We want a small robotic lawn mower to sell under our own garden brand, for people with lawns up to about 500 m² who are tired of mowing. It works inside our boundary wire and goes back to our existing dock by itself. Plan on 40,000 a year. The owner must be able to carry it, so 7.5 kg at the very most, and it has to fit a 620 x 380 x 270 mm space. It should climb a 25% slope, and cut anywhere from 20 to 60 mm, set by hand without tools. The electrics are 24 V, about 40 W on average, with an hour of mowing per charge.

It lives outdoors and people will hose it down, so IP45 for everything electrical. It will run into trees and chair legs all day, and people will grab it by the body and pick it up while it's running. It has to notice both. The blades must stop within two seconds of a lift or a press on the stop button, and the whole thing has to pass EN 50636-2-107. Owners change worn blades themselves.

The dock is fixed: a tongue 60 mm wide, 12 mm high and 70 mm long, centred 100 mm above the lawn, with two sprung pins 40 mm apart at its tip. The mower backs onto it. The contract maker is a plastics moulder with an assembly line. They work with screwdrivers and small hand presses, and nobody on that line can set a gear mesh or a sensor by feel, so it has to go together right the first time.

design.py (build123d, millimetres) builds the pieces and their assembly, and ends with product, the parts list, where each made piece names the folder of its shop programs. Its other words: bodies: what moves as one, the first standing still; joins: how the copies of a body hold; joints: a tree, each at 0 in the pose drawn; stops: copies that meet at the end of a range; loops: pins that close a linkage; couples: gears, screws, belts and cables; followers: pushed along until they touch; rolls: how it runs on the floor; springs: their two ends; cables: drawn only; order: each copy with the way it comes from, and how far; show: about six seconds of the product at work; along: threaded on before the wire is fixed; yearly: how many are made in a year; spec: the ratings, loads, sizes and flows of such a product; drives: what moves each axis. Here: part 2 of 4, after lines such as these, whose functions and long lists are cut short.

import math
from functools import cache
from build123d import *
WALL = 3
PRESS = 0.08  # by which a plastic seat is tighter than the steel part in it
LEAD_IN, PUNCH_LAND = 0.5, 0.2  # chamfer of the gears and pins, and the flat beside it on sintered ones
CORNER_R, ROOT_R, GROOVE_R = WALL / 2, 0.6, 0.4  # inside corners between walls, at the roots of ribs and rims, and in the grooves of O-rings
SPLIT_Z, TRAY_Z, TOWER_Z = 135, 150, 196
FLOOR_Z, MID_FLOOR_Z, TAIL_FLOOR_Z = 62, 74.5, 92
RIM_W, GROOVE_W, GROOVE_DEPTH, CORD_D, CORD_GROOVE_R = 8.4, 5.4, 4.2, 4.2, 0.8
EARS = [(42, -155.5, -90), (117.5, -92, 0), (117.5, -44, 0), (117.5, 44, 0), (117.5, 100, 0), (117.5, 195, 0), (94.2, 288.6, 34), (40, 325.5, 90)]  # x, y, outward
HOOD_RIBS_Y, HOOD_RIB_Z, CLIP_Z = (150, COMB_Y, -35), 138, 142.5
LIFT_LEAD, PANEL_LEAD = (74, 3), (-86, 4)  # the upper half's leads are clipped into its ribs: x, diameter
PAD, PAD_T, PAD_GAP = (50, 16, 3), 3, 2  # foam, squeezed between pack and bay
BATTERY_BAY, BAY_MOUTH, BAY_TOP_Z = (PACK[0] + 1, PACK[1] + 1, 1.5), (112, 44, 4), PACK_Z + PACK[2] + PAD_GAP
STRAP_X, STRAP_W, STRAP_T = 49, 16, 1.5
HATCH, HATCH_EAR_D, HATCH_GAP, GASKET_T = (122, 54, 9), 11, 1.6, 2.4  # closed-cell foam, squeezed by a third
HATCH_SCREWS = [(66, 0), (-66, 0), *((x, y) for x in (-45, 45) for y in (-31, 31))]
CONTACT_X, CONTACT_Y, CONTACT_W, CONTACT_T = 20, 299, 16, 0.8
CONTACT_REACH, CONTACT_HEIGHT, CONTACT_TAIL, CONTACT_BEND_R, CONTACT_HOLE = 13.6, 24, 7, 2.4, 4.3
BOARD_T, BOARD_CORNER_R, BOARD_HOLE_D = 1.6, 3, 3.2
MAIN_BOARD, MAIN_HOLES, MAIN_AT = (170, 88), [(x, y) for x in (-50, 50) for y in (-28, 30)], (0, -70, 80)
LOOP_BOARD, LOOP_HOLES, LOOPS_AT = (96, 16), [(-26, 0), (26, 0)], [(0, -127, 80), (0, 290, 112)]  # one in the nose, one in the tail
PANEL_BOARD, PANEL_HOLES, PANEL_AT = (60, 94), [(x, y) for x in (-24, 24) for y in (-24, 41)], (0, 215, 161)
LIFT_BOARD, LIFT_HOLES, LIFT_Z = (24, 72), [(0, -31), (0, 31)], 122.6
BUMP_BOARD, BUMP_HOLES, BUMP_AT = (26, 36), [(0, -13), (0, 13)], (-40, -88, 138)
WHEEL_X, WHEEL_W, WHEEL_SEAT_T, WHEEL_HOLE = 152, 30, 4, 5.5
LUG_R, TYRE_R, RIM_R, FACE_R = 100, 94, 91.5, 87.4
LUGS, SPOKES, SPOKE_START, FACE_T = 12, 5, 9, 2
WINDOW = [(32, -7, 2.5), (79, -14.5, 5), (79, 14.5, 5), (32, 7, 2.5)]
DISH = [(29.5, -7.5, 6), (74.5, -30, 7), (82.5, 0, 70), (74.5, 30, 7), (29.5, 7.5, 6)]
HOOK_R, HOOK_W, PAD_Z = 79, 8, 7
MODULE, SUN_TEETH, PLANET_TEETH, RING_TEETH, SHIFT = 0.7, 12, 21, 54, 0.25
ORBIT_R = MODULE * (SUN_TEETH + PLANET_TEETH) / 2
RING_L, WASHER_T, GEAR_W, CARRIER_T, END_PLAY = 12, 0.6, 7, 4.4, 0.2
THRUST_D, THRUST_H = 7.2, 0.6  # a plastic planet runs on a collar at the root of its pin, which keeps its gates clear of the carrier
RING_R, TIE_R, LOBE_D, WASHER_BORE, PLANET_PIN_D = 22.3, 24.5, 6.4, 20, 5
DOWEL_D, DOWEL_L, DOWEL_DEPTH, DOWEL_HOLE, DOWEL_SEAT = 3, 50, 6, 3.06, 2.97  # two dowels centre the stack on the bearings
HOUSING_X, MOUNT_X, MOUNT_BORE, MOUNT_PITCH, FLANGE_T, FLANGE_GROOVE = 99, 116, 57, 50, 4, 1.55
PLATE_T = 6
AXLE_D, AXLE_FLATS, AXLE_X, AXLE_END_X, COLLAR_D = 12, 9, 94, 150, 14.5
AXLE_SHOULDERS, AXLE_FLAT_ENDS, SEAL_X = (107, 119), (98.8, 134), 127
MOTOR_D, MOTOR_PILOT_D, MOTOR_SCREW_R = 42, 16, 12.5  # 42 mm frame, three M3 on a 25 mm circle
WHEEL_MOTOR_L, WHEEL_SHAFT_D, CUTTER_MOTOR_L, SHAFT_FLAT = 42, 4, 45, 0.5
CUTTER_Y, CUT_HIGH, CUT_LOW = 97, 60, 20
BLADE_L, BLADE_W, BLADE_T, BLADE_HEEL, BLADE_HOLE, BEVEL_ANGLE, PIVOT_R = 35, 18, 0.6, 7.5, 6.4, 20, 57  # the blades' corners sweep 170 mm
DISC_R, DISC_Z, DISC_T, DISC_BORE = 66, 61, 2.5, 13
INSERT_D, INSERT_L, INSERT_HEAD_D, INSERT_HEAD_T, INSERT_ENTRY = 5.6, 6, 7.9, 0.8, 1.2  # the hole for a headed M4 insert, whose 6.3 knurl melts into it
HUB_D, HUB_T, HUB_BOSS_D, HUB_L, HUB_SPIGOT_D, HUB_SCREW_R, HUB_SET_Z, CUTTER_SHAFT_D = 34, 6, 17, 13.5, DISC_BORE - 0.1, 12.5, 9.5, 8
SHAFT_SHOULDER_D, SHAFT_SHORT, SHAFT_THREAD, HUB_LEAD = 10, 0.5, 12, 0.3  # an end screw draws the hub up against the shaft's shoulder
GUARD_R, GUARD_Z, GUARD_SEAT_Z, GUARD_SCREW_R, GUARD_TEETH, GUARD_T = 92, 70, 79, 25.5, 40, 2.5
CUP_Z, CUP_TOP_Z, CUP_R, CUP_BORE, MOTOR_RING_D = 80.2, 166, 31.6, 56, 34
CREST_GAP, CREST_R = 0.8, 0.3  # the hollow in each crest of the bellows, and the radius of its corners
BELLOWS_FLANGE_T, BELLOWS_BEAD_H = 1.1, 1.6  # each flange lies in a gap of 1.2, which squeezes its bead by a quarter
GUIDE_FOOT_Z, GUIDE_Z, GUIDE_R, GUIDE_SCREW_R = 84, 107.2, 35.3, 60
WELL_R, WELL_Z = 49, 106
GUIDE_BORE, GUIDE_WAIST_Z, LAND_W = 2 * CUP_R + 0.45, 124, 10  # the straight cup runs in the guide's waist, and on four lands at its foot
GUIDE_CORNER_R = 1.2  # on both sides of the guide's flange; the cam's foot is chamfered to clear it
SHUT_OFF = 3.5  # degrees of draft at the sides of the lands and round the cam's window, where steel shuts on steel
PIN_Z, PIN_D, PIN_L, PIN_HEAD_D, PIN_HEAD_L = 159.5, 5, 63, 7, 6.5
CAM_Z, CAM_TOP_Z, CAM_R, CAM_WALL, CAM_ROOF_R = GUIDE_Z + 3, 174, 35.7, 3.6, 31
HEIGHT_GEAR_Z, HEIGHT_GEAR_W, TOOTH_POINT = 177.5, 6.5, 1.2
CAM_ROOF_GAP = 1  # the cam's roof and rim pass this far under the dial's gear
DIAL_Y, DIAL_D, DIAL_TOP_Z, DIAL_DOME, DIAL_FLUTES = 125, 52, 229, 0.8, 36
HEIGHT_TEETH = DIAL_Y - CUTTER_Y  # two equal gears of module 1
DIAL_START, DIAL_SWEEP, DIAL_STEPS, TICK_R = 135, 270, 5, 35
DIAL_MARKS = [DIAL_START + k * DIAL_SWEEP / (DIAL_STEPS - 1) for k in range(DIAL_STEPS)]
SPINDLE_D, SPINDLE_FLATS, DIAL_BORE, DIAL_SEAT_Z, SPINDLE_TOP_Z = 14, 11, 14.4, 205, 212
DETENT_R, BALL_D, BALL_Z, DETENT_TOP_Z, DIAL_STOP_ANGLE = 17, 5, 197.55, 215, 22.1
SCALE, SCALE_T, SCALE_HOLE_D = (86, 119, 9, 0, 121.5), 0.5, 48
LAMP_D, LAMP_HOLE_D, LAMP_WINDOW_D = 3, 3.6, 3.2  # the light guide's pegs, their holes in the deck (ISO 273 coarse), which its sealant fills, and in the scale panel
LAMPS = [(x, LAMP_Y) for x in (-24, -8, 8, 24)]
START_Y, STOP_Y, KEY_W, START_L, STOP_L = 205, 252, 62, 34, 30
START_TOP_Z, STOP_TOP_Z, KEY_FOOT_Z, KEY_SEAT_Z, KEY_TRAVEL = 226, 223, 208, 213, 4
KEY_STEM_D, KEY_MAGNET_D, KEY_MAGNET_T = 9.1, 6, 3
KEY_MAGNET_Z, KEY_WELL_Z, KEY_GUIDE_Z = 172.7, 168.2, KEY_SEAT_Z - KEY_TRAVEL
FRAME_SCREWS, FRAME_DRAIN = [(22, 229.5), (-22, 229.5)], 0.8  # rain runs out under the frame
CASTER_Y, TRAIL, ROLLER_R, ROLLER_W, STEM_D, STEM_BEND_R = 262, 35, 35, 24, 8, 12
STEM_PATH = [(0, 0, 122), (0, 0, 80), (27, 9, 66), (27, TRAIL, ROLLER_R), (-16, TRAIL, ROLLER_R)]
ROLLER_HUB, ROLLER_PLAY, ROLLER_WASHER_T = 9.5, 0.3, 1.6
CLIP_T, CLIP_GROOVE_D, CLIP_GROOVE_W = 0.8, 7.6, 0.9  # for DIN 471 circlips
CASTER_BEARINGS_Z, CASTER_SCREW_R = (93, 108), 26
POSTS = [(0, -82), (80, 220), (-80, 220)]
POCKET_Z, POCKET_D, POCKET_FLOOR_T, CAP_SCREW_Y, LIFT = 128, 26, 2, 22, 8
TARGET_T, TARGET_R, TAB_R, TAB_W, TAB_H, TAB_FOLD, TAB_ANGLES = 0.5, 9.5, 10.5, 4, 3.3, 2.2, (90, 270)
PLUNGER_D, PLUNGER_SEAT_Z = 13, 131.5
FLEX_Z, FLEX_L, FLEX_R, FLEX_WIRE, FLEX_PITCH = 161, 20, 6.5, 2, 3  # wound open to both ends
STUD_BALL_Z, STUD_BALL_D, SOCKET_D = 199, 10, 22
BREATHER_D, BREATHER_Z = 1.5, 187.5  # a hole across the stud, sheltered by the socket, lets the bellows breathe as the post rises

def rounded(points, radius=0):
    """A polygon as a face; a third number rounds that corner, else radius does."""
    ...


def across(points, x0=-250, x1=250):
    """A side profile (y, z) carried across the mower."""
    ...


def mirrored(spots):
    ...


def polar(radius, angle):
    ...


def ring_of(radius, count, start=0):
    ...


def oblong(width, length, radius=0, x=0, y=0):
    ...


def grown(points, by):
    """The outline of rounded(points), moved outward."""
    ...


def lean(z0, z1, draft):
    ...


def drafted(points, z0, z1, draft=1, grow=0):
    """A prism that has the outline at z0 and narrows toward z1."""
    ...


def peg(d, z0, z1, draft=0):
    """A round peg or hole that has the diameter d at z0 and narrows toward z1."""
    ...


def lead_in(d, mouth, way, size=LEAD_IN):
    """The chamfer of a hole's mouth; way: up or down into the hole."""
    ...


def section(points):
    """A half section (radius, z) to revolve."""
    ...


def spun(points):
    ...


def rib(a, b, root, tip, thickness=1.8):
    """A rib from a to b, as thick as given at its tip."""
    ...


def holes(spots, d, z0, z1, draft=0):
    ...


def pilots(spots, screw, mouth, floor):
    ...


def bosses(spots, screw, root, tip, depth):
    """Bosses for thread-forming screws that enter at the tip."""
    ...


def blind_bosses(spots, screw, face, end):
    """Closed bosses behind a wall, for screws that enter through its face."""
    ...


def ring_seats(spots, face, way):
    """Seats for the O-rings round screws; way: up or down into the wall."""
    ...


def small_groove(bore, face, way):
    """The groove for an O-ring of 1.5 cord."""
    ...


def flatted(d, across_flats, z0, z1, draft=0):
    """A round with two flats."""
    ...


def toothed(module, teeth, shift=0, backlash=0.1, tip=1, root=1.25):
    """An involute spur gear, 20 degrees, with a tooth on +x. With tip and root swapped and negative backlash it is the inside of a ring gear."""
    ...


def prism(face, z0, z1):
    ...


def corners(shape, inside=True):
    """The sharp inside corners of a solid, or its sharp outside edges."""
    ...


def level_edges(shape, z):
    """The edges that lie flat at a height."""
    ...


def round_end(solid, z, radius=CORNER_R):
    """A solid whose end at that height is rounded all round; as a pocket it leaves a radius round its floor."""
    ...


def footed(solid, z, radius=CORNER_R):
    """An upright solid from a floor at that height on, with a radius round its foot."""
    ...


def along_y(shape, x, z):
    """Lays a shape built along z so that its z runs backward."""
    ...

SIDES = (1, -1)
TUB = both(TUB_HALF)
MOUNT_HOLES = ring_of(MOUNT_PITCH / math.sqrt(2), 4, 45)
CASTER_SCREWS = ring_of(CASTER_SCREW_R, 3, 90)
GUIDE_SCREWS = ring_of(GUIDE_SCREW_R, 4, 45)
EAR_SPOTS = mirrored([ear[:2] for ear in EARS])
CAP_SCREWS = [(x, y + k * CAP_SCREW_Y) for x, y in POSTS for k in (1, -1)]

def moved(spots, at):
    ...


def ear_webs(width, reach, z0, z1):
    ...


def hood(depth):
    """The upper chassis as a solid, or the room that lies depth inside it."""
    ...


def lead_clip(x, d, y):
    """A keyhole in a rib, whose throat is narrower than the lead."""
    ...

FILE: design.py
def make_upper_chassis():
    with BuildPart() as chassis:
        add(hood(0))
        add(drafted(TUB, SPLIT_Z, SPLIT_Z + WALL, 1, RIM_W))
        fillet(corners(chassis.part), CORNER_R)
        add(ear_webs(8.6, 6.5, SPLIT_Z, SPLIT_Z + WALL))
        add(hood(WALL), mode=Mode.SUBTRACT)
        # the tongue locates the halves and presses the seal
        add(prism(rounded(grown(TUB, GROOVE_W - 0.4)) - rounded(grown(TUB, 0.4)), SPLIT_Z - 1, SPLIT_Z))
        with Locations(*EAR_SPOTS):
            add(peg(9.6, SPLIT_Z, SPLIT_Z + 18, 1))
        braces = [Pos(x, y) * Rot(0, 0, turn) * rib((-15, 0), (-3, 0), SPLIT_Z + 1, TRAY_Z - 5) for x, y, turn in EARS]
        add(braces + [brace.mirror(Plane.YZ) for brace in braces])
        pilots(EAR_SPOTS, 4.2, SPLIT_Z, SPLIT_Z + 15.5)
        # pockets for the shell posts, with the lift boards' bosses below
        with Locations(*POSTS):
            add(footed(peg(POCKET_D + 5, POCKET_Z - POCKET_FLOOR_T, TRAY_Z - 2, -1), TRAY_Z - WALL))
            add(round_end(peg(POCKET_D, TRAY_Z, POCKET_Z, 1), POCKET_Z, 1), mode=Mode.SUBTRACT)
        blind_bosses(CAP_SCREWS, 3.5, TRAY_Z, TRAY_Z - 13.5)
        bosses([p for post in POSTS for p in moved(LIFT_HOLES, post)], 2.9, TRAY_Z - 1, LIFT_Z + BOARD_T, 22.5)
        bosses(moved(BUMP_HOLES, BUMP_AT), 2.9, TRAY_Z - 1, BUMP_AT[2] + BOARD_T, 8.5)
        # ribs, which carry the leads
        add([rib((-102, y), (102, y), TRAY_Z - 1, HOOD_RIB_Z) for y in HOOD_RIBS_Y[1:]])
        add([rib((side * 59, HOOD_RIBS_Y[0]), (side * 102, HOOD_RIBS_Y[0]), TRAY_Z - 1, HOOD_RIB_Z) for side in SIDES])
        add([shape for y in HOOD_RIBS_Y for x, d in (*mirrored([LIFT_LEAD]), PANEL_LEAD) for shape in lead_clip(x, d, y)], mode=Mode.SUBTRACT)
        # dial: bearing with its O-ring seat, detent dimples and end stops; the cam's upper bearing
        with Locations((0, DIAL_Y)):
            add([peg(SPINDLE_D + 7.5, DIAL_SEAT_Z - 0.3, TOWER_Z - 1, -1), peg(SPINDLE_D + 6, HEIGHT_GEAR_Z + HEIGHT_GEAR_W + 2.3, TOWER_Z - 1, -1)])
            add([peg(DIAL_BORE, 180, 210), peg(SPINDLE_D + 3.2, DIAL_SEAT_Z - 3, 210)], mode=Mode.SUBTRACT)
            add([Pos(*polar(DETENT_R, a)) * peg(4, TOWER_Z, TOWER_Z - 1.4, 45) for a in DIAL_MARKS], mode=Mode.SUBTRACT)
            first, last = DIAL_MARKS[-1] + DIAL_STOP_ANGLE, DIAL_MARKS[0] - DIAL_STOP_ANGLE + 360
            add([Pos(*polar(DETENT_R, a)) * peg(4, TOWER_Z, TOWER_Z + 3) for a in (first, last)])
            add(Rot(0, 0, first) * Solid.revolve(section(oblong(3.4, 3, 0, DETENT_R, TOWER_Z + 1.5)), last - first, Axis.Z))
        with Locations((0, CUTTER_Y)):
            add(peg(13, HEIGHT_GEAR_Z + HEIGHT_GEAR_W + 0.5, TOWER_Z - 1, -1))
            add([peg(8.5, 184, TOWER_Z - WALL, 0.6), lead_in(8.5, HEIGHT_GEAR_Z + HEIGHT_GEAR_W + 0.5, 1, 1)], mode=Mode.SUBTRACT)
        # key guides, whose closed wells reach down to the Hall switches; lamps and panel board
        with Locations((0, START_Y), (0, STOP_Y)):
            add([peg(KEY_STEM_D + 4.7, KEY_GUIDE_Z, TOWER_Z, -0.6), peg(KEY_STEM_D + 4.4, KEY_WELL_Z - 2.5, TOWER_Z - 1, -0.6)])
            add(peg(KEY_STEM_D + 0.35, KEY_WELL_Z, KEY_SEAT_Z, -0.55), mode=Mode.SUBTRACT)
        holes(LAMPS, LAMP_HOLE_D, TOWER_Z - WALL, TOWER_Z)
        holes(FRAME_SCREWS, 3.2, TOWER_Z - WALL, TOWER_Z)
        ring_seats(FRAME_SCREWS, TOWER_Z, -1)
        bosses(moved(PANEL_HOLES, PANEL_AT), 2.9, TOWER_Z - 1, PANEL_AT[2] + BOARD_T, 19)
    return chassis.part


def make_perimeter_seal():
    path = rounded(grown(TUB, GROOVE_W / 2)).outer_wire()
    with BuildPart() as seal:
        with BuildSketch(Plane(path @ 0, z_dir=path % 0)):
            Circle(CORD_D / 2)
        sweep(path=path)
    return seal.part


def make_battery_hatch():
    with BuildPart() as hatch:
        with BuildSketch():
            RectangleRounded(*HATCH)
            with Locations(*HATCH_SCREWS):
                Circle(HATCH_EAR_D / 2)
        extrude(amount=-WALL)
        with Locations(*HATCH_SCREWS):
            add(peg(8, 0, HATCH_GAP, 1))
        add(drafted(oblong(*BAY_MOUTH), 0, 3, 2, -0.2).cut(drafted(oblong(*BAY_MOUTH), 0, 3, -1, -2.2)))
        add([rib((-55, y), (55, y), 0, 3) for y in (-10, 10)] + [rib((x, -21), (x, 21), 0, 3) for x in (-30, 0, 30)])
        holes(HATCH_SCREWS, 3.8, -WALL, HATCH_GAP)
    return hatch.part


GASKET_OUTLINES = [grown(oblong(*BAY_MOUTH), by) for by in (4.6, 0.4)]


def make_hatch_gasket():
    with BuildPart() as gasket:
        extrude(rounded(GASKET_OUTLINES[0]) - rounded(GASKET_OUTLINES[1]), GASKET_T, (0, 0, 1))
    return gasket.part


def make_battery_pad():
    with BuildPart() as pad:
        with BuildSketch():
            RectangleRounded(*PAD)
        extrude(amount=PAD_T)
    return pad.part


STRAP_L = 2 * STRAP_X + 11


def make_battery_strap():
    with BuildPart() as strap:
        with BuildSketch():
            RectangleRounded(STRAP_L, STRAP_W, 3)
            with Locations(*mirrored([(STRAP_X, 0)])):
                Circle(2, mode=Mode.SUBTRACT)
        extrude(amount=STRAP_T)
    return strap.part


def make_charging_contact():
    t, r = CONTACT_T, CONTACT_BEND_R
    profile = [(-CONTACT_TAIL, 0), (CONTACT_REACH + t, 0, r + t), (CONTACT_REACH + t, CONTACT_HEIGHT), (CONTACT_REACH, CONTACT_HEIGHT), (CONTACT_REACH, t, r), (-CONTACT_TAIL, t)]
    with BuildPart() as contact:
        extrude(Plane.YZ * rounded(profile), CONTACT_W / 2, both=True)
        holes([(0, 0)], CONTACT_HOLE, 0, t)
    return contact.part


def bare_board(size, screw_holes):
    with BuildPart() as board:
        with BuildSketch():
            RectangleRounded(*size, BOARD_CORNER_R)
            with Locations(*screw_holes):
                Circle(BOARD_HOLE_D / 2, mode=Mode.SUBTRACT)
        extrude(amount=BOARD_T)
    return board.part


def make_main_board():
    return bare_board(MAIN_BOARD, MAIN_HOLES)


def make_loop_board():
    return bare_board(LOOP_BOARD, LOOP_HOLES)


def make_panel_board():
    return bare_board(PANEL_BOARD, PANEL_HOLES)


def make_lift_board():
    return bare_board(LIFT_BOARD, LIFT_HOLES)


def make_bump_board():
    return bare_board(BUMP_BOARD, BUMP_HOLES)


# ================================================================ wheels and their drives, built along the axle
TIE_ANGLES, DOWEL_ANGLES = (0, 120, 240), (60, 300)
TIES, DOWELS = ([polar(TIE_R, a) for a in angles] for angles in (TIE_ANGLES, DOWEL_ANGLES))
PLANET_SPOTS = ring_of(ORBIT_R, 3)
MOTOR_SCREWS = ring_of(MOTOR_SCREW_R, 3, 60)
SPOKE_ANGLES = [SPOKE_START + 360 * k / SPOKES for k in range(SPOKES)]


def rim_section(extra=0):
    """The crowned outside of the rim, which keys the tyre."""
    return [(RIM_R - 0.3 + extra, -WHEEL_W / 2), (RIM_R + extra, 0), (RIM_R - 0.3 + extra, WHEEL_W / 2)]


def make_wheel():
    back, web = -WHEEL_W / 2, 3.5
    pad = [(30.5, -7.5, 2.5), (FACE_R + 1.5, -16.5), (FACE_R + 1.5, 16.5), (30.5, 7.5, 2.5)]
    hollow = [(33.5, -5, 2), (FACE_R - 1.5, -13, 2), (FACE_R - 1.5, 13, 2), (33.5, 5, 2)]
    seat = AXLE_END_X - WHEEL_X
    with BuildPart() as wheel:
        revolve(section([(0, back), *rim_section(), (FACE_R + 0.4, -back), (FACE_R - 0.1, back + web), (0, back + web)]), Axis.Z)
        with PolarLocations(0, SPOKES, SPOKE_START):
            add(drafted(pad, PAD_Z, back + 1, -1) & peg(2 * FACE_R + 3, back, 20))
        fillet(corners(wheel.part), web / 2)
        add([peg(20, seat + WHEEL_SEAT_T, back + 1, -1), peg(20, back + 1, AXLE_FLAT_ENDS[1] + 0.5 - WHEEL_X, 1)])
        add([rib(polar(9, a + 180 / SPOKES), polar(FACE_R + 1, a + 180 / SPOKES), back + 1, 0, 2.2) for a in SPOKE_ANGLES])
        fillet(corners(wheel.part) - level_edges(wheel.part, 0), ROOT_R)
        with PolarLocations(0, SPOKES, SPOKE_START):
            add([round_end(drafted(hollow, PAD_Z - 3, back - 1, -1), PAD_Z - 3), prism(rounded(oblong(4, HOOK_W + 0.6, 0, HOOK_R + 1.9)), 0, PAD_Z)], mode=Mode.SUBTRACT)
        add([flatted(AXLE_D + 0.1, AXLE_FLATS + 0.1, seat, back - 4, -0.5), peg(WHEEL_HOLE, seat, seat + WHEEL_SEAT_T)], mode=Mode.SUBTRACT)
    return wheel.part


def make_tyre():
    half = WHEEL_W / 2
    lug = [(TYRE_R - 1.5, -4), (LUG_R, -1.4, 0.8), (LUG_R, 1.4, 0.8), (TYRE_R - 1.5, 4)]
    with BuildPart() as tyre:
        revolve(section(rim_section() + rim_section(TYRE_R - RIM_R)[::-1]), Axis.Z)
        for end, start in ((half, 0), (-half, 180 / LUGS)):
            with PolarLocations(0, LUGS, start):
                add(drafted(lug, 0, end, 1))
    return tyre.part


def face_body(depth):
    """All that lies behind the wheel face's front, or depth inside it."""
    top, edge, blend = WHEEL_W / 2 - depth, FACE_R + depth, 4 * depth
    body = spun([(0, top - 1.5), (29, top - 1.5, blend), (59, top - 6, 60), (81, top, blend), (edge, top), (edge, -3 - depth), (0, -3 - depth)])
    floor = spun([(20, 2 - depth), (58, 2 - depth), (85, 14 - depth), (95, 14 - depth), (95, -9), (20, -9)])
    dishes = [Rot(0, 0, a + 180 / SPOKES) * drafted(DISH, 15.5, -1.5, 14, depth).cut(Rot(0, 0, 180) * floor) for a in SPOKE_ANGLES]
    return (Rot(0, 0, SPOKE_START) * body).cut(*dishes)


HOOK = [(HOOK_R, 14), (HOOK_R, PAD_Z - 3), (HOOK_R - 0.6, PAD_Z - 3), (HOOK_R - 0.6, PAD_Z - 3.5), (HOOK_R + 0.2, PAD_Z - 6), (HOOK_R + 0.95, PAD_Z - 6), (HOOK_R + 1.2, 14)]


def make_wheel_face():
    back = face_body(FACE_T)
    dish_rims = corners(back, inside=False).filter_by(lambda edge: (edge @ 0.5).Z > 0 and math.hypot((edge @ 0.5).X, (edge @ 0.5).Y) < FACE_R)
    with BuildPart() as face:
        add(face_body(0))
        fillet(corners(face.part), FACE_T / 2)
        add(back.fillet(FACE_T / 2, dish_rims), mode=Mode.SUBTRACT)
        revolve(section([(24.3, 14), (25, 12.9), (25.7, 14)]), Axis.Z, mode=Mode.SUBTRACT)
        with PolarLocations(0, SPOKES, SPOKE_START):
            add(prism(rounded(WINDOW), 5, 16), mode=Mode.SUBTRACT)
            add(Solid.extrude(Plane.XZ.offset(-HOOK_W / 2) * rounded(HOOK), (0, -HOOK_W, 0)) & drafted(oblong(20, HOOK_W, 0, HOOK_R), 14, 0, 1))
    return face.part


INBOARD_SEAT_D, OUTBOARD_SEAT_D, CASTER_SEAT_D = (d - PRESS for d in (28, 24, 22))


def make_bearing_housing(stock=0):
    """stock: what the mould leaves on the walls of the bearing seats and dowel holes, to be bored and reamed out."""
    flange, nose, spigot = MOUNT_X - HOUSING_X, SEAL_X + 5 - HOUSING_X, MOUNT_BORE / 2 - 0.1
    inner, outer = (x - HOUSING_X for x in AXLE_SHOULDERS)
    with BuildPart() as housing:
        add(drafted(oblong(MOUNT_PITCH + 16, MOUNT_PITCH + 16, 8), flange, flange + FLANGE_T))
        add([peg(2 * spigot, flange, 0, 0.6), peg(31, flange + 1, nose, 3)])
        fillet(corners(housing.part).filter_by_position(Axis.Z, flange + 1, nose), CORNER_R)
        add(round_end(peg(MOUNT_BORE - 5.6, 0, flange, 0.6).cut(peg(33.5, 0, flange, -0.6)), flange), mode=Mode.SUBTRACT)
        with Locations(*TIES, *DOWELS):
            add(peg(7, 0, flange, -0.6))
        add([rib(polar(16, a), polar(TIE_R - 2.5 if a in TIE_ANGLES + DOWEL_ANGLES else 26.5, a), flange, 0) for a in range(0, 360, 60)])
        with Locations(*DOWELS):
            add([peg(DOWEL_SEAT - stock, 0, DOWEL_DEPTH), peg(2.4, DOWEL_DEPTH, flange, 0.6), lead_in(DOWEL_SEAT - 0.3, 0, 1)], mode=Mode.SUBTRACT)
        holes(TIES, 4, 0, 6)
        holes(TIES, 3.4, 6, flange, 1)
        # seats for the 6001 and the 6901 bearing and for the 12 x 22 x 5 lip seal
        a, b, c = INBOARD_SEAT_D / 2 - stock, OUTBOARD_SEAT_D / 2 - stock, (22 - PRESS) / 2
        bore = [(0, 0), (14.4, 0), (a, 0.6), (a, inner), (12.8, inner), (12.4, outer - 0.6), (b, outer), (b, outer + 6), (10, outer + 6), (10, nose - 5), (c, nose - 5), (c, nose - 0.5), (11.3, nose), (0, nose)]
        revolve(section(bore), Axis.Z, mode=Mode.SUBTRACT)
        revolve(section([(spigot, flange), (31.4, flange), (31.4, flange + FLANGE_GROOVE, GROOVE_R), (spigot, flange + FLANGE_GROOVE, GROOVE_R)]), Axis.Z, mode=Mode.SUBTRACT)
        holes(MOUNT_HOLES, 4.5, flange, flange + FLANGE_T)
    return housing.part


def lobed(dowel_hole=DOWEL_HOLE):
    """The outline that ring gears, stage washers and motor plate share."""
    with BuildSketch() as outline:
        Circle(RING_R)
        for angle in TIE_ANGLES + DOWEL_ANGLES:
            with Locations(polar(TIE_R - 3, angle)):
                SlotCenterToCenter(6, LOBE_D, rotation=angle)
        fillet([v for v in outline.vertices() if abs(math.hypot(v.X, v.Y) - RING_R) < 1e-4], 1.5)
        for spots, d in ((TIES, 3.3), (DOWELS, dowel_hole)):
            with Locations(*spots):
                Circle(d / 2, mode=Mode.SUBTRACT)
    return outline.face()


def edge_break(r, z, into, way, land=0):
    """The ring that a chamfer takes off a round edge. into: outward or inward, and way: up or down, into the piece; land: the flat that a punch needs."""
    deep = z + way * LEAD_IN
    return spun([(r - into, z), (r + into * (land + LEAD_IN), z), *([(r + into * land, deep)] if land else []), (r - into, deep + way * (not land))])


def tip_r(teeth, shift, tip=1):
    return MODULE * (teeth / 2 + shift + tip)


def make_ring_gear(chamfers=True):
    with BuildPart() as ring:
        extrude(lobed(), RING_L, (0, 0, 1))
        add(prism(toothed(MODULE, RING_TEETH, -SHIFT, -0.06, 1.2, 0.6), 0, RING_L), mode=Mode.SUBTRACT)
        if chamfers:
            add(edge_break(tip_r(RING_TEETH, -SHIFT, -0.6), 0, 1, 1, PUNCH_LAND), mode=Mode.SUBTRACT)
    return ring.part


def make_stage_washer():
    with BuildPart() as washer:
        extrude(lobed(DOWEL_HOLE + 0.14), WASHER_T, (0, 0, 1))
        holes([(0, 0)], WASHER_BORE, 0, WASHER_T)
    return washer.part


def make_motor_plate():
    with BuildPart() as plate:
        extrude(lobed(DOWEL_HOLE + 0.04), PLATE_T, (0, 0, 1))
        with Locations(*DOWELS):
            add(lead_in(DOWEL_HOLE + 0.04, PLATE_T, -1), mode=Mode.SUBTRACT)
        holes([(0, 0)], 38, PLATE_T, 3, 2)
        holes([(0, 0)], MOTOR_PILOT_D + 0.1, 0, 3)
        holes(MOTOR_SCREWS, 3.3, 0, 3)
    return plate.part


PLANET_BORE, SUN_TIP = PLANET_PIN_D + 0.1, 0.95


def planet_gear(chamfers, land=0):
    with BuildPart() as planet:
        extrude(toothed(MODULE, PLANET_TEETH, -SHIFT, 0.06), GEAR_W, (0, 0, 1))
        holes([(0, 0)], PLANET_BORE, 0, GEAR_W)
        if chamfers:
            add([edge_break(PLANET_BORE / 2, GEAR_W, 1, -1, land), edge_break(tip_r(PLANET_TEETH, -SHIFT), GEAR_W, -1, -1, land)], mode=Mode.SUBTRACT)
    return planet.part


def make_planet():
    return planet_gear(True)


def make_steel_planet(chamfers=True):
    return planet_gear(chamfers, PUNCH_LAND)


def sun_teeth():
    return toothed(MODULE, SUN_TEETH, SHIFT, 0.06, SUN_TIP, 1.12)


def make_motor_pinion():
    with BuildPart() as pinion:
        extrude(sun_teeth(), GEAR_W, (0, 0, 1))
        add(peg(WHEEL_SHAFT_D - PRESS, 0, GEAR_W).cut(prism(rounded(oblong(2, 6, 0, WHEEL_SHAFT_D / 2 - SHAFT_FLAT + 1)), 0, GEAR_W)), mode=Mode.SUBTRACT)
        add([peg(WHEEL_SHAFT_D + 0.6, 0, 0.9, 45), edge_break(tip_r(SUN_TEETH, SHIFT, SUN_TIP), GEAR_W, -1, -1)], mode=Mode.SUBTRACT)
    return pinion.part


def carrier_plate(chamfers, relief=0):
    add(peg(31.5, relief, CARRIER_T))
    with Locations(*PLANET_SPOTS):
        add(peg(PLANET_PIN_D, relief, -GEAR_W))
        if chamfers:
            add(edge_break(PLANET_PIN_D / 2, -GEAR_W, -1, 1, PUNCH_LAND), mode=Mode.SUBTRACT)


SUN_L = GEAR_W + WASHER_T + 2 * END_PLAY


def make_sun_carrier(chamfers=True):
    with BuildPart() as carrier:
        carrier_plate(chamfers, THRUST_H)
        add(prism(sun_teeth(), CARRIER_T, CARRIER_T + SUN_L))
        if chamfers:
            with Locations(*PLANET_SPOTS):
                add(peg(THRUST_D, 0, THRUST_H, -10))
            add(edge_break(tip_r(SUN_TEETH, SHIFT, SUN_TIP), CARRIER_T + SUN_L, -1, -1, PUNCH_LAND), mode=Mode.SUBTRACT)
    return carrier.part


def make_output_carrier(chamfers=True):
    with BuildPart() as carrier:
        carrier_plate(chamfers)
        add(flatted(AXLE_D + 0.05, AXLE_FLATS + 0.05, 0, CARRIER_T), mode=Mode.SUBTRACT)
    return carrier.part


AXLE_L, AXLE_THREAD, AXLE_DRILL = AXLE_END_X - AXLE_X, 12, 16


def make_axle():
    r, (a, b) = AXLE_D / 2, (x - AXLE_X for x in AXLE_SHOULDERS)
    outline = [(0, 0), (r - 0.5, 0), (r, 0.5), (r, a), (COLLAR_D / 2, a), (COLLAR_D / 2, b), (r, b), (r, AXLE_L - 0.5), (r - 0.5, AXLE_L)]
    tapped = [(2.5, AXLE_L), (2.5, AXLE_L - AXLE_THREAD), (2.1, AXLE_L - AXLE_THREAD), (2.1, AXLE_L - AXLE_DRILL), (0, AXLE_L - AXLE_DRILL - 1.26)]
    with BuildPart() as axle:
        revolve(section(outline + tapped), Axis.Z)
        for z0, z1 in ((0, AXLE_FLAT_ENDS[0] - AXLE_X), (AXLE_FLAT_ENDS[1] - AXLE_X, AXLE_L)):
            add([prism(rounded(oblong(20, 4, 0, 0, k * (AXLE_FLATS / 2 + 2))), z0, z1) for k in (1, -1)], mode=Mode.SUBTRACT)
    return axle.part


# ================================================================ cutter and height mechanism, built on the cutter's axis
PIVOT_ANGLES = (30, 150, 270)
PIVOTS = [polar(PIVOT_R, angle) for angle in PIVOT_ANGLES]
HUB_SCREWS = ring_of(HUB_SCREW_R, 3, 60)
GUARD_SCREWS = ring_of(GUARD_SCREW_R, 3)
CUT_TRAVEL = CUT_HIGH - CUT_LOW
SLOT_Z = PIN_Z - CUT_TRAVEL - PIN_HEAD_D / 2


def make_blade():
    half, bevel = BLADE_W / 2, BLADE_T / math.tan(math.radians(BEVEL_ANGLE))
    with BuildPart() as blade:
        extrude(Plane.YZ.offset(-BLADE_HEEL) * rounded([(-half, 0), (half, 0), (half - bevel, BLADE_T), (bevel - half, BLADE_T)]), BLADE_L, (1, 0, 0))
        holes([(0, 0)], BLADE_HOLE, 0, BLADE_T)
    return blade.part


SHOULDER_D, SHOULDER_L, BLADE_SCREW_L, BLADE_HEAD_D, BLADE_HEAD_H = 6, DISC_Z - CUT_HIGH, 6, 11, 3
BLANK_D, BLADE_KEY, BLADE_KEY_DEPTH = 3.55, 3, 2  # the M4 thread is rolled on the blank

def make_blade_screw():
    head = [(0, -BLADE_HEAD_H), (BLADE_HEAD_D / 2, -BLADE_HEAD_H, 1.5), (BLADE_HEAD_D / 2, 0), (SHOULDER_D / 2, 0), (SHOULDER_D / 2, SHOULDER_L)]
    shank = [(BLANK_D / 2, SHOULDER_L), (BLANK_D / 2, SHOULDER_L + 0.7), (2, SHOULDER_L + 0.7), (2, SHOULDER_L + BLADE_SCREW_L), (0, SHOULDER_L + BLADE_SCREW_L)]
    with BuildPart() as screw:
        revolve(section(head + shank), Axis.Z)
        with BuildSketch(Plane.XY.offset(-BLADE_HEAD_H)):
            RegularPolygon(BLADE_KEY / 2, 6, major_radius=False)
        extrude(amount=BLADE_KEY_DEPTH, mode=Mode.SUBTRACT)
    return screw.part


def make_blade_disc():
    with BuildPart() as disc:
        revolve(section([(DISC_BORE / 2, 0), (DISC_R, 0), (DISC_R - 0.1, 6), (DISC_R - 2.3, 6), (DISC_R - 2.5, DISC_T), (DISC_BORE / 2, DISC_T)]), Axis.Z)
        with Locations(*PIVOTS):
            add(peg(11.4, DISC_T, INSERT_L, 1))
        add([rib(polar(PIVOT_R + 4, a), polar(DISC_R - 1.5, a), DISC_T - 1, 5.5, 4) for a in PIVOT_ANGLES])
        add([rib(polar(HUB_D / 2 + 1.5, a), polar(DISC_R - 1.5, a), DISC_T - 1, 5.5, 1.6) for a in range(0, 360, 60)])
        holes(PIVOTS, INSERT_D, 0, INSERT_L)
        holes(HUB_SCREWS, 4.4, 0, DISC_T)
    return disc.part


def make_disc_hub():
    bore, spigot, boss = CUTTER_SHAFT_D / 2, HUB_SPIGOT_D / 2, HUB_BOSS_D / 2
    with BuildPart() as hub:
        revolve(section([(bore, -DISC_T), (spigot - 0.4, -DISC_T), (spigot, 0.4 - DISC_T), (spigot, 0), (HUB_D / 2, 0), (HUB_D / 2, HUB_T), (boss, HUB_T), (boss, HUB_L - 0.4), (boss - 0.4, HUB_L), (bore + HUB_LEAD, HUB_L), (bore, HUB_L - HUB_LEAD)]), Axis.Z)
        holes(HUB_SCREWS, 4, 0, HUB_T)
        add(Pos(0, 0, HUB_SET_Z) * Rot(0, 90, 0) * peg(4, 0, boss + 1), mode=Mode.SUBTRACT)
    return hub.part


def make_blade_guard():
    t, hem = GUARD_T, CUT_HIGH + 4
    outside = [(19, GUARD_SEAT_Z), (33, GUARD_SEAT_Z), (37, GUARD_Z + t), (GUARD_R - 0.3, GUARD_Z + t, 3), (GUARD_R, hem)]
    inside = [(GUARD_R - t, hem), (GUARD_R - t - 0.2, GUARD_Z), (35.3, GUARD_Z), (31.3, GUARD_SEAT_Z - t), (19, GUARD_SEAT_Z - t)]
    with BuildPart() as guard:
        revolve(section(outside + inside), Axis.Z)
        with PolarLocations(GUARD_R - t / 2 - 0.1, GUARD_TEETH):
            add(drafted(oblong(2, 6), hem, hem - 6, 3))
        with Locations(*GUARD_SCREWS):
            add(peg(6.5, GUARD_SEAT_Z, CUP_Z))
        holes(GUARD_SCREWS, 3.2, GUARD_SEAT_Z - t, CUP_Z)
    return guard.part


def folds(inner, outer, z0, z1, count, wall):
    """The inside of a bellows from z0 to z1, upward, and its outside, downward."""
    step = (z1 - z0) / (2 * count)
    reach = wall * math.hypot(outer - inner, step) / step / 2
    corners = [(outer if k % 2 else inner, z0 + k * step) for k in range(2 * count + 1)]
    flat = lambda r, z, way: [(r + way * wall / 2, z + k * step * (reach - wall / 2) / (outer - inner)) for k in (-1, 1)]
    inside = [p for k, (r, z) in enumerate(corners) for p in ([(r - reach, z)] if k % 2 else flat(r, z, -1))]
    outside = [p for k, (r, z) in enumerate(corners) for p in (flat(r, z, 1) if k % 2 else [(r + reach, z)])]
    return inside, outside[::-1]


def hollow_folds(inner, outer, z0, z1, count, wall):
    """Folds whose round crests are hollow, so that each flank bends over its whole width."""
    step = (z1 - z0) / (2 * count)
    crest = lambda r, z, extra: [(r, z + k * (CREST_GAP / 2 + extra), CREST_R + extra) for k in (-1, 1)]
    side = lambda way: [p for k in range(2 * count + 1) for p in crest((inner, outer)[k % 2] + way * wall / 2, z0 + k * step, wall * (k % 2 == (way > 0)))]
    return side(-1), side(1)[::-1]


def cutter_bellows_section():
    """Five thin folds in soft rubber (40 Shore), so that the cutter's weight draws them out; a bead on each flange seals."""
    low, high = GUARD_SEAT_Z + BELLOWS_FLANGE_T, WELL_Z + BELLOWS_FLANGE_T
    inside, outside = hollow_folds(36.6, 47.6, low + 0.4, WELL_Z - CREST_GAP / 2, 5, 0.9)
    bead = lambda r, z: [(r - 0.6, z), (r - 0.3, z + BELLOWS_BEAD_H - BELLOWS_FLANGE_T), (r + 0.3, z + BELLOWS_BEAD_H - BELLOWS_FLANGE_T), (r + 0.6, z)]
    return ([(19, GUARD_SEAT_Z), (19, low), *bead(CUP_R - 1, low), (inside[1][0], low), *inside[1:-1], (inside[-1][0], high), *bead(WELL_R + 1.7, high), (WELL_R + 4, high)],
            [(WELL_R + 4, WELL_Z), *outside[:-1], (outside[-1][0], GUARD_SEAT_Z)])


def make_cutter_bellows():
    inside, outside = cutter_bellows_section()
    with BuildPart() as bellows:
        revolve(section(inside + outside), Axis.Z)
        holes(GUARD_SCREWS, 6.6, GUARD_SEAT_Z, GUARD_SEAT_Z + BELLOWS_FLANGE_T)
    return bellows.part


def make_motor_cup():
    with BuildPart() as cup:
        add(peg(2 * CUP_R, CUP_Z, CUP_TOP_Z))
        add(round_end(peg(CUP_BORE, CUP_Z + WALL, CUP_TOP_Z, -0.55), CUP_Z + WALL), mode=Mode.SUBTRACT)
        with PolarLocations(0, 3):
            add(drafted([(GUARD_SCREW_R - 3.3, -3.3, 3.2), (CUP_R - 1.5, -3.3), (CUP_R - 1.5, 3.3), (GUARD_SCREW_R - 3.3, 3.3, 3.2)], CUP_Z + 1, CUP_Z + 13))
        pilots(GUARD_SCREWS, 2.9, CUP_Z, CUP_Z + 10.5)
        holes([(0, 0)], MOTOR_PILOT_D + 0.1, CUP_Z, CUP_Z + WALL)
        holes(MOTOR_SCREWS, 3.3, CUP_Z, CUP_Z + WALL)
        small_groove(MOTOR_RING_D, CUP_Z + WALL, -1)
        add([along_y(shape, 0, PIN_Z) for shape in (peg(PIN_D - PRESS, -40, 40), lead_in(PIN_D - PRESS, CUP_R + 0.1, -1))], mode=Mode.SUBTRACT)
    return cup.part


PIN_SECTION = [(0, -PIN_L), (PIN_D / 2 - LEAD_IN, -PIN_L), (PIN_D / 2, 1.5 - PIN_L), (PIN_D / 2, 0), (PIN_HEAD_D / 2, 0), (PIN_HEAD_D / 2, PIN_HEAD_L - 0.4), (PIN_HEAD_D / 2 - 0.4, PIN_HEAD_L), (0, PIN_HEAD_L)]


def make_follower_pin():
    """Its head stops on the cup, and runs in the guide's slot and on the cam."""
    with BuildPart() as pin:
        revolve(section(PIN_SECTION), Axis.Z)
    return pin.part


def land_strips():
    """Where the guide's bore is narrowest lower down than at its waist: four strips down to its foot, and one round the slot. Each with the height at which it ends."""
    places = [*((a, GUIDE_FOOT_Z) for a in range(45, 360, 90)), (90, SLOT_Z)]
    return [(Rot(0, 0, a) * drafted(oblong(16, LAND_W, 0, CUP_R - 4), z, CUP_TOP_Z, -SHUT_OFF), z) for a, z in places]


def land_rooms():
    return [strip & peg(GUIDE_BORE, z, CUP_TOP_Z, -0.55) for strip, z in land_strips()]


def guide_bore():
    waisted = peg(GUIDE_BORE, GUIDE_WAIST_Z, GUIDE_FOOT_Z, -0.55).fuse(peg(GUIDE_BORE, GUIDE_WAIST_Z, CUP_TOP_Z, -0.55))
    return waisted.cut(*(strip for strip, _ in land_strips())).fuse(*land_rooms())


def guide_slot():
    """It keeps the cup from turning."""
    return drafted(oblong(PIN_HEAD_D + 0.3, 12, 0, 0, GUIDE_R - 2), SLOT_Z, CUP_TOP_Z + 1, -0.55)


def make_cup_guide():
    with BuildPart() as guide:
        add([peg(2 * GUIDE_R, GUIDE_Z, GUIDE_FOOT_Z, 0.55), peg(2 * GUIDE_R, CAM_Z, CUP_TOP_Z, 0.55)])
        with BuildSketch(Plane.XY.offset(GUIDE_Z)):
            Circle(WELL_R + 4.5)
            with PolarLocations(GUIDE_SCREW_R - 4, 4, 45):
                SlotCenterToCenter(8, 12)
            with Locations(*GUIDE_SCREWS):
                Circle(2.25, mode=Mode.SUBTRACT)
        extrude(amount=CAM_Z - GUIDE_Z)
        fillet(corners(guide.part).filter_by(GeomType.CIRCLE), GUIDE_CORNER_R)
        add([guide_bore(), lead_in(GUIDE_BORE + 0.6, CUP_TOP_Z, -1, 1)], mode=Mode.SUBTRACT)
        add(guide_slot(), mode=Mode.SUBTRACT)
    return guide.part


def height_teeth(back, point):
    """The teeth are pointed toward the mating gear, which slides into mesh as the chassis is closed."""
    full, neck = toothed(1, HEIGHT_TEETH, 0, 0.2), point + math.copysign(TOOTH_POINT, back - point)
    ends = [Pos(0, 0, z) * face.outer_wire() for z, face in ((neck, full), (point, toothed(1, HEIGHT_TEETH, 0, 1.2, 0.3)))]
    return [prism(full, back, neck), Solid.make_loft(ends, ruled=True)]


def cam_room():
    return peg(2 * CAM_R, CAM_Z, CAM_TOP_Z, 0.55)


RAMP_OVER = math.degrees(math.asin(PIN_HEAD_D / 2 / CAM_R)) + 1


def cam_window():
    """The room over the ramp; its ends and its inner side lean. The ramp ends 1 degree past the lowest cut.
    The cutter's weight parks the cam there, in time with the dial at its own lowest stop."""
    fall, height = CUT_TRAVEL / DIAL_SWEEP, 80
    contact = PIN_Z - PIN_HEAD_D / 2 / math.cos(math.atan(math.degrees(fall) / CAM_R))
    inner, outer = CAM_R - 0.8, CAM_R + CAM_WALL + 2.4
    gap = section([(inner, 0), (outer, 0), (outer, height), (inner - lean(0, height, SHUT_OFF), height)])
    turns = [(-RAMP_OVER + (DIAL_SWEEP + 2 * RAMP_OVER) * k / 24, SHUT_OFF * (1 - k / 12)) for k in range(25)]  # where each section stands, and its draft
    return Solid.make_loft([(Rot(0, 0, 90 + a) * Pos(0, 0, contact - a * fall) * Rot(draft, 0, 0) * gap).outer_wire() for a, draft in turns])


def make_height_cam():
    roof, top, clear = HEIGHT_GEAR_Z - CAM_ROOF_GAP, HEIGHT_GEAR_Z + HEIGHT_GEAR_W, RAMP_OVER + 8
    with BuildPart() as cam:
        add(peg(2 * (CAM_R + CAM_WALL), CAM_Z, roof, 0.55).cut(peg(2 * CAM_R, CAM_Z, roof + 1, 0.55)))
        add([cam_window(), lead_in(2 * CAM_R, CAM_Z, 1, GUIDE_CORNER_R)], mode=Mode.SUBTRACT)
        add(peg(2 * CAM_ROOF_R, CAM_TOP_Z, roof))
        bridge = section([(CAM_ROOF_R - 1, CAM_TOP_Z), (CAM_R + 1, CAM_TOP_Z), (CAM_R + 1, roof), (CAM_ROOF_R - 1, roof)])
        add(Rot(0, 0, 90 + DIAL_SWEEP + clear) * Solid.revolve(bridge, 360 - DIAL_SWEEP - 2 * clear, Axis.Z))
        add(height_teeth(roof, top))
        revolve(section([(5.7, roof + 1.5), (10.6, roof + 1.5), (10.8, top), (5.5, top)]), Axis.Z, mode=Mode.SUBTRACT)
        add([peg(8.1, top, TOWER_Z - 5, 0.6), peg(7.9, TOWER_Z - 5, TOWER_Z - 4, 35)])
        add(peg(5, TOWER_Z - 4, roof - 0.5, 1), mode=Mode.SUBTRACT)
    return cam.part


SPINDLE_HOLE = 3.8


def make_dial_spindle():
    top = HEIGHT_GEAR_Z + HEIGHT_GEAR_W
    with BuildPart() as spindle:
        with Locations(Rot(0, 0, 180 / HEIGHT_TEETH)):
            add(height_teeth(top, HEIGHT_GEAR_Z))
        revolve(section([(6.5, HEIGHT_GEAR_Z), (10.8, HEIGHT_GEAR_Z), (10.6, top - 2.5), (6.7, top - 2.5)]), Axis.Z, mode=Mode.SUBTRACT)
        add([peg(SPINDLE_D + 3, top, top + 2), peg(SPINDLE_D + 0.2, top + 2, DIAL_SEAT_Z, 0.5), flatted(SPINDLE_D - 0.6, SPINDLE_FLATS, DIAL_SEAT_Z, SPINDLE_TOP_Z, 0.6)])
        add([peg(7.6, SPINDLE_TOP_Z - 3, HEIGHT_GEAR_Z, -0.6), peg(SPINDLE_HOLE, SPINDLE_TOP_Z - 3, SPINDLE_TOP_Z)], mode=Mode.SUBTRACT)
        ring_seats([(0, 0)], SPINDLE_TOP_Z, -1)
    return spindle.part


def make_dial():
    r, foot, top = DIAL_D / 2, TOWER_Z + SCALE_T + 0.5, DIAL_TOP_Z
    with BuildPart() as dial:
        revolve(section([(r - 2.5, foot), (r, foot), (r - 0.6, top - 0.6, 4), (r - 4.8, top - 0.6), (r - 5.2, top), (10, top + DIAL_DOME, 250), (0, top + DIAL_DOME), (0, top - 2.8), (r - 3.1, top - 2.8, 2)]), Axis.Z)
        with PolarLocations(r + 0.3, DIAL_FLUTES):
            add(drafted(oblong(2.4, 2), foot + 2, top, -1.2), mode=Mode.SUBTRACT)
        with Locations(Rot(0, 0, DIAL_START)):
            add(prism(rounded([(7, -2, 1.9), (r - 4.9, -3.5), (r - 4.9, 3.5), (7, 2, 1.9)]), top - 0.4, top + 2), mode=Mode.SUBTRACT)
        add(peg(SPINDLE_D + 4.5, DIAL_SEAT_Z, top - 2, -0.6))
        add([flatted(SPINDLE_D - 0.45, SPINDLE_FLATS + 0.15, DIAL_SEAT_Z, SPINDLE_TOP_Z, 0.6), peg(10.9, SPINDLE_TOP_Z, top - 2.8, 1)], mode=Mode.SUBTRACT)
        bosses([(0, 0)], 3.5, top - 2, SPINDLE_TOP_Z, 14)
        # the detent's tube also meets the end stops; a web ties it to the grip
        add(rib(polar(DETENT_R + 3.5, DIAL_START), polar(r - 2.2, DIAL_START), top - 2, foot + 0.5, 3))
        with Locations(polar(DETENT_R, DIAL_START)):
            add(peg(9, TOWER_Z + 0.5, top - 2, -0.6))
            add([peg(BALL_D + 0.5, TOWER_Z, DETENT_TOP_Z, 0.7), peg(3.4, DETENT_TOP_Z, top - 2.8, 1)], mode=Mode.SUBTRACT)
    return dial.part


def make_scale_panel():
    with BuildPart() as panel:
        extrude(rounded(oblong(*SCALE)), SCALE_T, (0, 0, 1))
        holes([(0, DIAL_Y)], SCALE_HOLE_D, 0, SCALE_T)
        holes(LAMPS, LAMP_WINDOW_D, 0, SCALE_T)
        with BuildSketch():
            for a in DIAL_MARKS:
                with Locations(moved([polar(TICK_R, a)], (0, DIAL_Y))[0]):
                    SlotCenterToCenter(4, 3, rotation=a)
        extrude(amount=SCALE_T, mode=Mode.SUBTRACT)
    return panel.part


def make_light_guide():
    with BuildPart() as guide:
        add(drafted(oblong(56, 5, 1.5), 0, -2))
        with Locations(*((x, 0) for x, _ in LAMPS)):
            add([peg(LAMP_D, 0, WALL + SCALE_T, 1), peg(LAMP_D, -2, PANEL_AT[2] + BOARD_T + 2.4 - (TOWER_Z - WALL), 0.6)])
    return guide.part


def key_outline(length, rear_r):
    return [(KEY_W / 2, -length / 2, 7), (KEY_W / 2, length / 2, rear_r), (-KEY_W / 2, length / 2, rear_r), (-KEY_W / 2, -length / 2, 7)]


START_OUTLINE, STOP_OUTLINE = key_outline(START_L, 7), key_outline(STOP_L, 15)


def key_cap(outline, top, depth):
    """A key with a bevelled top as a solid, or the room depth inside it."""
    knee = top - 5 - 0.4 * depth
    return drafted(outline, KEY_FOOT_Z, knee, 1.5, -depth).fuse(drafted(outline, knee, top - depth, 38, -depth - lean(KEY_FOOT_Z, knee, 1.5)))


def key_room(room):
    """The room inside a key, with its bends rounded."""
    return room.fillet(1, corners(room, inside=False).filter_by_position(Axis.Z, KEY_FOOT_Z + 1, 999))


def key_works(key, outline, body, roof):
    """The rim that the frame holds down, and the stem with its spring seat and magnet pocket."""
    pocket = KEY_MAGNET_Z + KEY_MAGNET_T
    add(prism(rounded(grown(outline, 1.8)) - rounded(grown(outline, -1)), KEY_FOOT_Z, KEY_FOOT_Z + 2))
    fillet(corners(key.part).filter_by_position(Axis.Z, KEY_FOOT_Z + 1, KEY_FOOT_Z + 3), ROOT_R)
    add([peg(KEY_STEM_D, KEY_MAGNET_Z, roof, -0.5), *(rib(polar(4, a), polar(8.8, a), roof, KEY_SEAT_Z, 1.4) & body for a in range(45, 360, 90))])
    add([peg(KEY_MAGNET_D + 0.1, KEY_MAGNET_Z, pocket), peg(KEY_MAGNET_D - 0.6, pocket, roof - 1, 0.5)], mode=Mode.SUBTRACT)


def make_start_key():
    grip = lambda depth: drafted(oblong(38, 18, 4, 0, -START_L / 2), START_TOP_Z - 4 - depth, START_TOP_Z + 1, -15, 0.8 * depth)
    cap = lambda depth: key_cap(START_OUTLINE, START_TOP_Z, depth)
    with BuildPart() as key:
        add(cap(0).cut(round_end(grip(0), START_TOP_Z - 4, ROOT_R)))
        add(key_room(cap(2)).cut(footed(grip(2), START_TOP_Z - 2, ROOT_R)), mode=Mode.SUBTRACT)
        key_works(key, START_OUTLINE, cap(1).cut(grip(1)), START_TOP_Z - 1)
    return key.part


def make_stop_key():
    slope = lambda depth: across([(-30, STOP_TOP_Z + 2 - depth), (30, STOP_TOP_Z - 6 - depth), (30, 240), (-30, 240)])
    cap = lambda depth: key_cap(STOP_OUTLINE, STOP_TOP_Z, depth)
    with BuildPart() as key:
        add(cap(0).cut(slope(0)))
        add(key_room(key_room(cap(2)).cut(slope(2))), mode=Mode.SUBTRACT)
        key_works(key, STOP_OUTLINE, cap(1).cut(slope(1)), STOP_TOP_Z - 3)
    return key.part


def make_key_frame():
    """A smooth housing round both keys, with a shelf between them that hides its screws."""
    front, rear, half = START_Y - START_L / 2, STOP_Y + STOP_L / 2, KEY_W / 2
    outline = [(half, front, 7), (half, rear, 15), (-half, rear, 15), (-half, front, 7)]
    foot, roof = TOWER_Z + FRAME_DRAIN, KEY_FOOT_Z + 2
    with BuildPart() as frame:
        add(drafted(outline, foot, roof + 2.5, 1.5, 4.8))
        fillet(frame.edges().group_by(Axis.Z)[-1], 2)
        add(drafted(outline, foot, roof, 1, 2.5), mode=Mode.SUBTRACT)
        with Locations(*FRAME_SCREWS):
            add(peg(9.4, TOWER_Z, roof + 1, -0.6))
        pilots(FRAME_SCREWS, 2.9, TOWER_Z, roof)
        for keyway, y in ((START_OUTLINE, START_Y), (STOP_OUTLINE, STOP_Y)):
            with Locations((0, y)):  # the chamfer clears the radius at the key's rim
                add([prism(rounded(grown(keyway, 0.25)), roof, roof + 5), drafted(keyway, roof, roof + LEAD_IN, 45, 0.25 + LEAD_IN)], mode=Mode.SUBTRACT)
    return frame.part


# ================================================================ caster
def stem_line():
    with BuildLine() as line:
        FilletPolyline(*STEM_PATH, radius=STEM_BEND_R)
    return line.wire()


def on_roller(x):
    return [Plane(ROLLER_AT, x_dir=(0, 0, 1), z_dir=(side, 0, 0)).location * Pos(0, 0, x) for side in SIDES]


ROLLER_AT = (0, TRAIL, ROLLER_R)
STEM_GROOVES_Z = (CASTER_BEARINGS_Z[0] - CLIP_GROOVE_W, CASTER_BEARINGS_Z[1] + 7.1)
ROLLER_GROOVE_X = ROLLER_HUB + ROLLER_PLAY + ROLLER_WASHER_T


def make_caster_stem():
    path = stem_line()
    with BuildPart() as stem:
        with BuildSketch(Plane(path @ 0, z_dir=path % 0)):
            Circle(STEM_D / 2)
        sweep(path=path)
        with Locations(*(Pos(0, 0, z) for z in STEM_GROOVES_Z), *on_roller(ROLLER_GROOVE_X)):
            add(spun(oblong(1, CLIP_GROOVE_W, 0, CLIP_GROOVE_D / 2 + 0.5, CLIP_GROOVE_W / 2)), mode=Mode.SUBTRACT)
    return stem.part


def make_roller_half():
    r, side, bore, t = ROLLER_R, ROLLER_W / 2, STEM_D / 2 + 0.15, 2.8
    outside = [(bore + 0.12, 0), (bore, ROLLER_HUB), (8, ROLLER_HUB), (9.5, side), (r - 0.8, side, 8), (r, 0)]
    inside = [(r - t, 0), (r - t - 0.6, side - t, 5.5), (11, side - t), (9.5, ROLLER_HUB - t), (bore + t + 0.2, ROLLER_HUB - t), (bore + t, 0)]
    with BuildPart() as half:
        revolve(section(outside + inside), Axis.Z)
        add([rib(polar(bore + 2, a), polar(r - 2.5, a), ROLLER_HUB - 0.1, 0.5, 1.5) & spun([(0, 0), *outside[1:]]) for a in range(30, 360, 60)])
        # a pin and a hole locate the two halves for welding
        with Locations((0, 22), (0, -22)):
            add(peg(4.4, 0, side - 1, -1))
        add(Pos(0, 22) * peg(2, 0, -2.5, 2))
        holes([(0, -22)], 2.1, 0, 6, 1)
    return half.part


def make_caster_housing(stock=0):
    """stock: what the mould leaves on the walls of the bearing seats, to be bored out."""
    (low, high), seat = CASTER_BEARINGS_Z, CASTER_SEAT_D / 2 - stock
    with BuildPart() as housing:
        extrude(Pos(0, 0, TAIL_FLOOR_Z - WALL) * rounded(ring_of(CASTER_SCREW_R + 14, 3, 90), 7), WALL, (0, 0, 1))
        add(peg(29, TAIL_FLOOR_Z, high + 7, 2))
        bore = [(0, 85), (11.7, 85), (11.4, low - 0.6), (seat, low), (seat, low + 7), (9.9, low + 7), (9.7, high), (seat, high), (seat, high + 6.5), (11.3, high + 7), (0, high + 7)]
        revolve(section(bore), Axis.Z, mode=Mode.SUBTRACT)  # seats for two 608 bearings
        holes(CASTER_SCREWS, 4.5, TAIL_FLOOR_Z - WALL, TAIL_FLOOR_Z)
    return housing.part


# ================================================================ shell posts, each built on its own axis
SPIGOT_D, THREAD_D, SPIGOT_L = 2 * FLEX_R - FLEX_WIRE + 0.2, 12.6, 6.5  # the flex spring is screwed onto it, and grips it
STUD_Z = FLEX_Z + FLEX_L


def spigot():
    """A spigot on z = 0, with two turns of round thread for the flex spring's wire, and flats where the mould parts."""
    wire = FLEX_WIRE / 2 + 0.05
    turn = Wire([Edge.make_helix(FLEX_PITCH, FLEX_PITCH, SPIGOT_D / 2 + wire, (0, 0, FLEX_WIRE / 2))])
    groove = Solid.sweep(Plane.XZ * Pos(SPIGOT_D / 2 + wire, FLEX_WIRE / 2) * Face(Wire.make_circle(wire)), turn, is_frenet=True)
    thread = spun([(0, 0), (THREAD_D / 2, 0), (THREAD_D / 2, SPIGOT_L - 1), (THREAD_D / 2 - 1, SPIGOT_L), (0, SPIGOT_L)])
    for k in (-1, 0, 1, 2):
        thread = thread.cut(Pos(0, 0, k * FLEX_PITCH) * groove)
    return thread & prism(rounded(oblong(SPIGOT_D - 0.4, 20)), 0, SPIGOT_L)


TAB_BLANK_H = TAB_H + TAB_FOLD + (3 * math.pi / 4 - 4) * TARGET_T


def make_lift_target(folded=True):
    """Its two tabs stand upright as it is stamped, and are folded over the plunger's flange."""
    t, end = TARGET_T, TAB_R + TARGET_T - TAB_FOLD
    tip = [(TAB_R + t, TAB_H, 2 * t), (end, TAB_H), (end, TAB_H - t), (TAB_R, TAB_H - t, t)] if folded else [(TAB_R + t, TAB_BLANK_H), (TAB_R, TAB_BLANK_H)]
    tab = [(TARGET_R - 3, 0), (TAB_R + t, 0, 2 * t), *tip, (TAB_R, t, t), (TARGET_R - 3, t)]
    with BuildPart() as target:
        add(peg(2 * TARGET_R, 0, t))
        with PolarLocations(0, len(TAB_ANGLES), TAB_ANGLES[0]):
            add(Solid.extrude(Plane.XZ.offset(-TAB_W / 2) * rounded(tab), (0, -TAB_W, 0)))
    return target.part


def make_plunger():
    r, foot, ledge = PLUNGER_D / 2, POCKET_Z + TARGET_T, POCKET_Z + TAB_H - TARGET_T
    outside = [(0, foot), (TAB_R - 0.7, foot), (12, foot + 1.5), (12, PLUNGER_SEAT_Z - 0.2), (8, PLUNGER_SEAT_Z), (r, PLUNGER_SEAT_Z), (r, FLEX_Z - 0.3), (r - 0.2, FLEX_Z), (0, FLEX_Z)]
    notch = [(TAB_R, foot), (14, foot), (14, PLUNGER_SEAT_Z), (TAB_R - TAB_FOLD, PLUNGER_SEAT_Z), (TAB_R - TAB_FOLD, ledge), (TAB_R, ledge, TARGET_T)]
    with BuildPart() as plunger:
        revolve(section(outside), Axis.Z)
        add(Pos(0, 0, FLEX_Z) * spigot())
        holes([(0, 0)], 8.6, foot, FLEX_Z + 4, 1.3)
        with PolarLocations(0, len(TAB_ANGLES), TAB_ANGLES[0]):
            add(Solid.extrude(Plane.XZ.offset(-TAB_W / 2 - 0.2) * rounded(notch), (0, -TAB_W - 0.4, 0)), mode=Mode.SUBTRACT)
    return plunger.part


def make_post_cap():
    bore, stop = PLUNGER_D / 2 + 0.2, PLUNGER_SEAT_Z + LIFT - 0.1
    with BuildPart() as cap:
        with BuildSketch(Plane.XY.offset(TRAY_Z)):
            Circle(17.5)
            SlotCenterToCenter(2 * CAP_SCREW_Y, 10, rotation=90)
        extrude(amount=WALL)
        revolve(section([(bore, TRAY_Z + 1), (9, TRAY_Z + 1), (8.9, TRAY_Z + 9), (bore, TRAY_Z + 9)]), Axis.Z)
        revolve(section([(9.8, TRAY_Z), (POCKET_D / 2 - 0.1, TRAY_Z), (POCKET_D / 2 - 0.4, stop), (10.1, stop)]), Axis.Z)
        small_groove(28, TRAY_Z, 1)
        holes([(0, 0)], 2 * bore, TRAY_Z, TRAY_Z + 9)
        holes([(0, CAP_SCREW_Y), (0, -CAP_SCREW_Y)], 3.8, TRAY_Z, TRAY_Z + WALL)
    return cap.part


def stud_bore():
    return peg(6.4, STUD_Z - SPIGOT_L, BREATHER_Z, 1)


def make_ball_stud():
    with BuildPart() as stud:
        with BuildSketch(Plane.XY.offset(STUD_Z)):  # for a 15 mm spanner
            RegularPolygon(7.5, 6, major_radius=False)
        extrude(amount=2.2)
        revolve(section([(0, STUD_Z), (6, STUD_Z), (6, STUD_Z + 5.5), (2.8, STUD_BALL_Z - 6), (2.8, STUD_BALL_Z), (0, STUD_BALL_Z)]), Axis.Z)
        add(Pos(0, 0, STUD_Z) * Rot(180, 0, 0) * spigot())
        with Locations((0, 0, STUD_BALL_Z)):
            Sphere(STUD_BALL_D / 2)
        add([stud_bore(), peg(2.8, STUD_BALL_Z + 6, STUD_Z + 9, 1)], mode=Mode.SUBTRACT)
        add(along_y(peg(BREATHER_D, -STUD_BALL_D, STUD_BALL_D), 0, BREATHER_Z), mode=Mode.SUBTRACT)
    return stud.part


def post_bellows_section():
    low, high = TRAY_Z + WALL, STUD_Z + 2.2
    inside, outside = folds(10.5, 15.5, low + 5, high - 1.5, 4, 0.9)
    return [(8.7, low), (8.7, low + 4), *inside[1:-1], (10, high), (5.82, high), (5.82, high + 3)], [(8, high + 3), (8.5, high + 1.2), (outside[0][0], high + 1.2), *outside, (outside[-1][0], low)]


def make_post_bellows():
    inside, outside = post_bellows_section()
    with BuildPart() as bellows:
        revolve(section(inside + outside), Axis.Z)
    return bellows.part
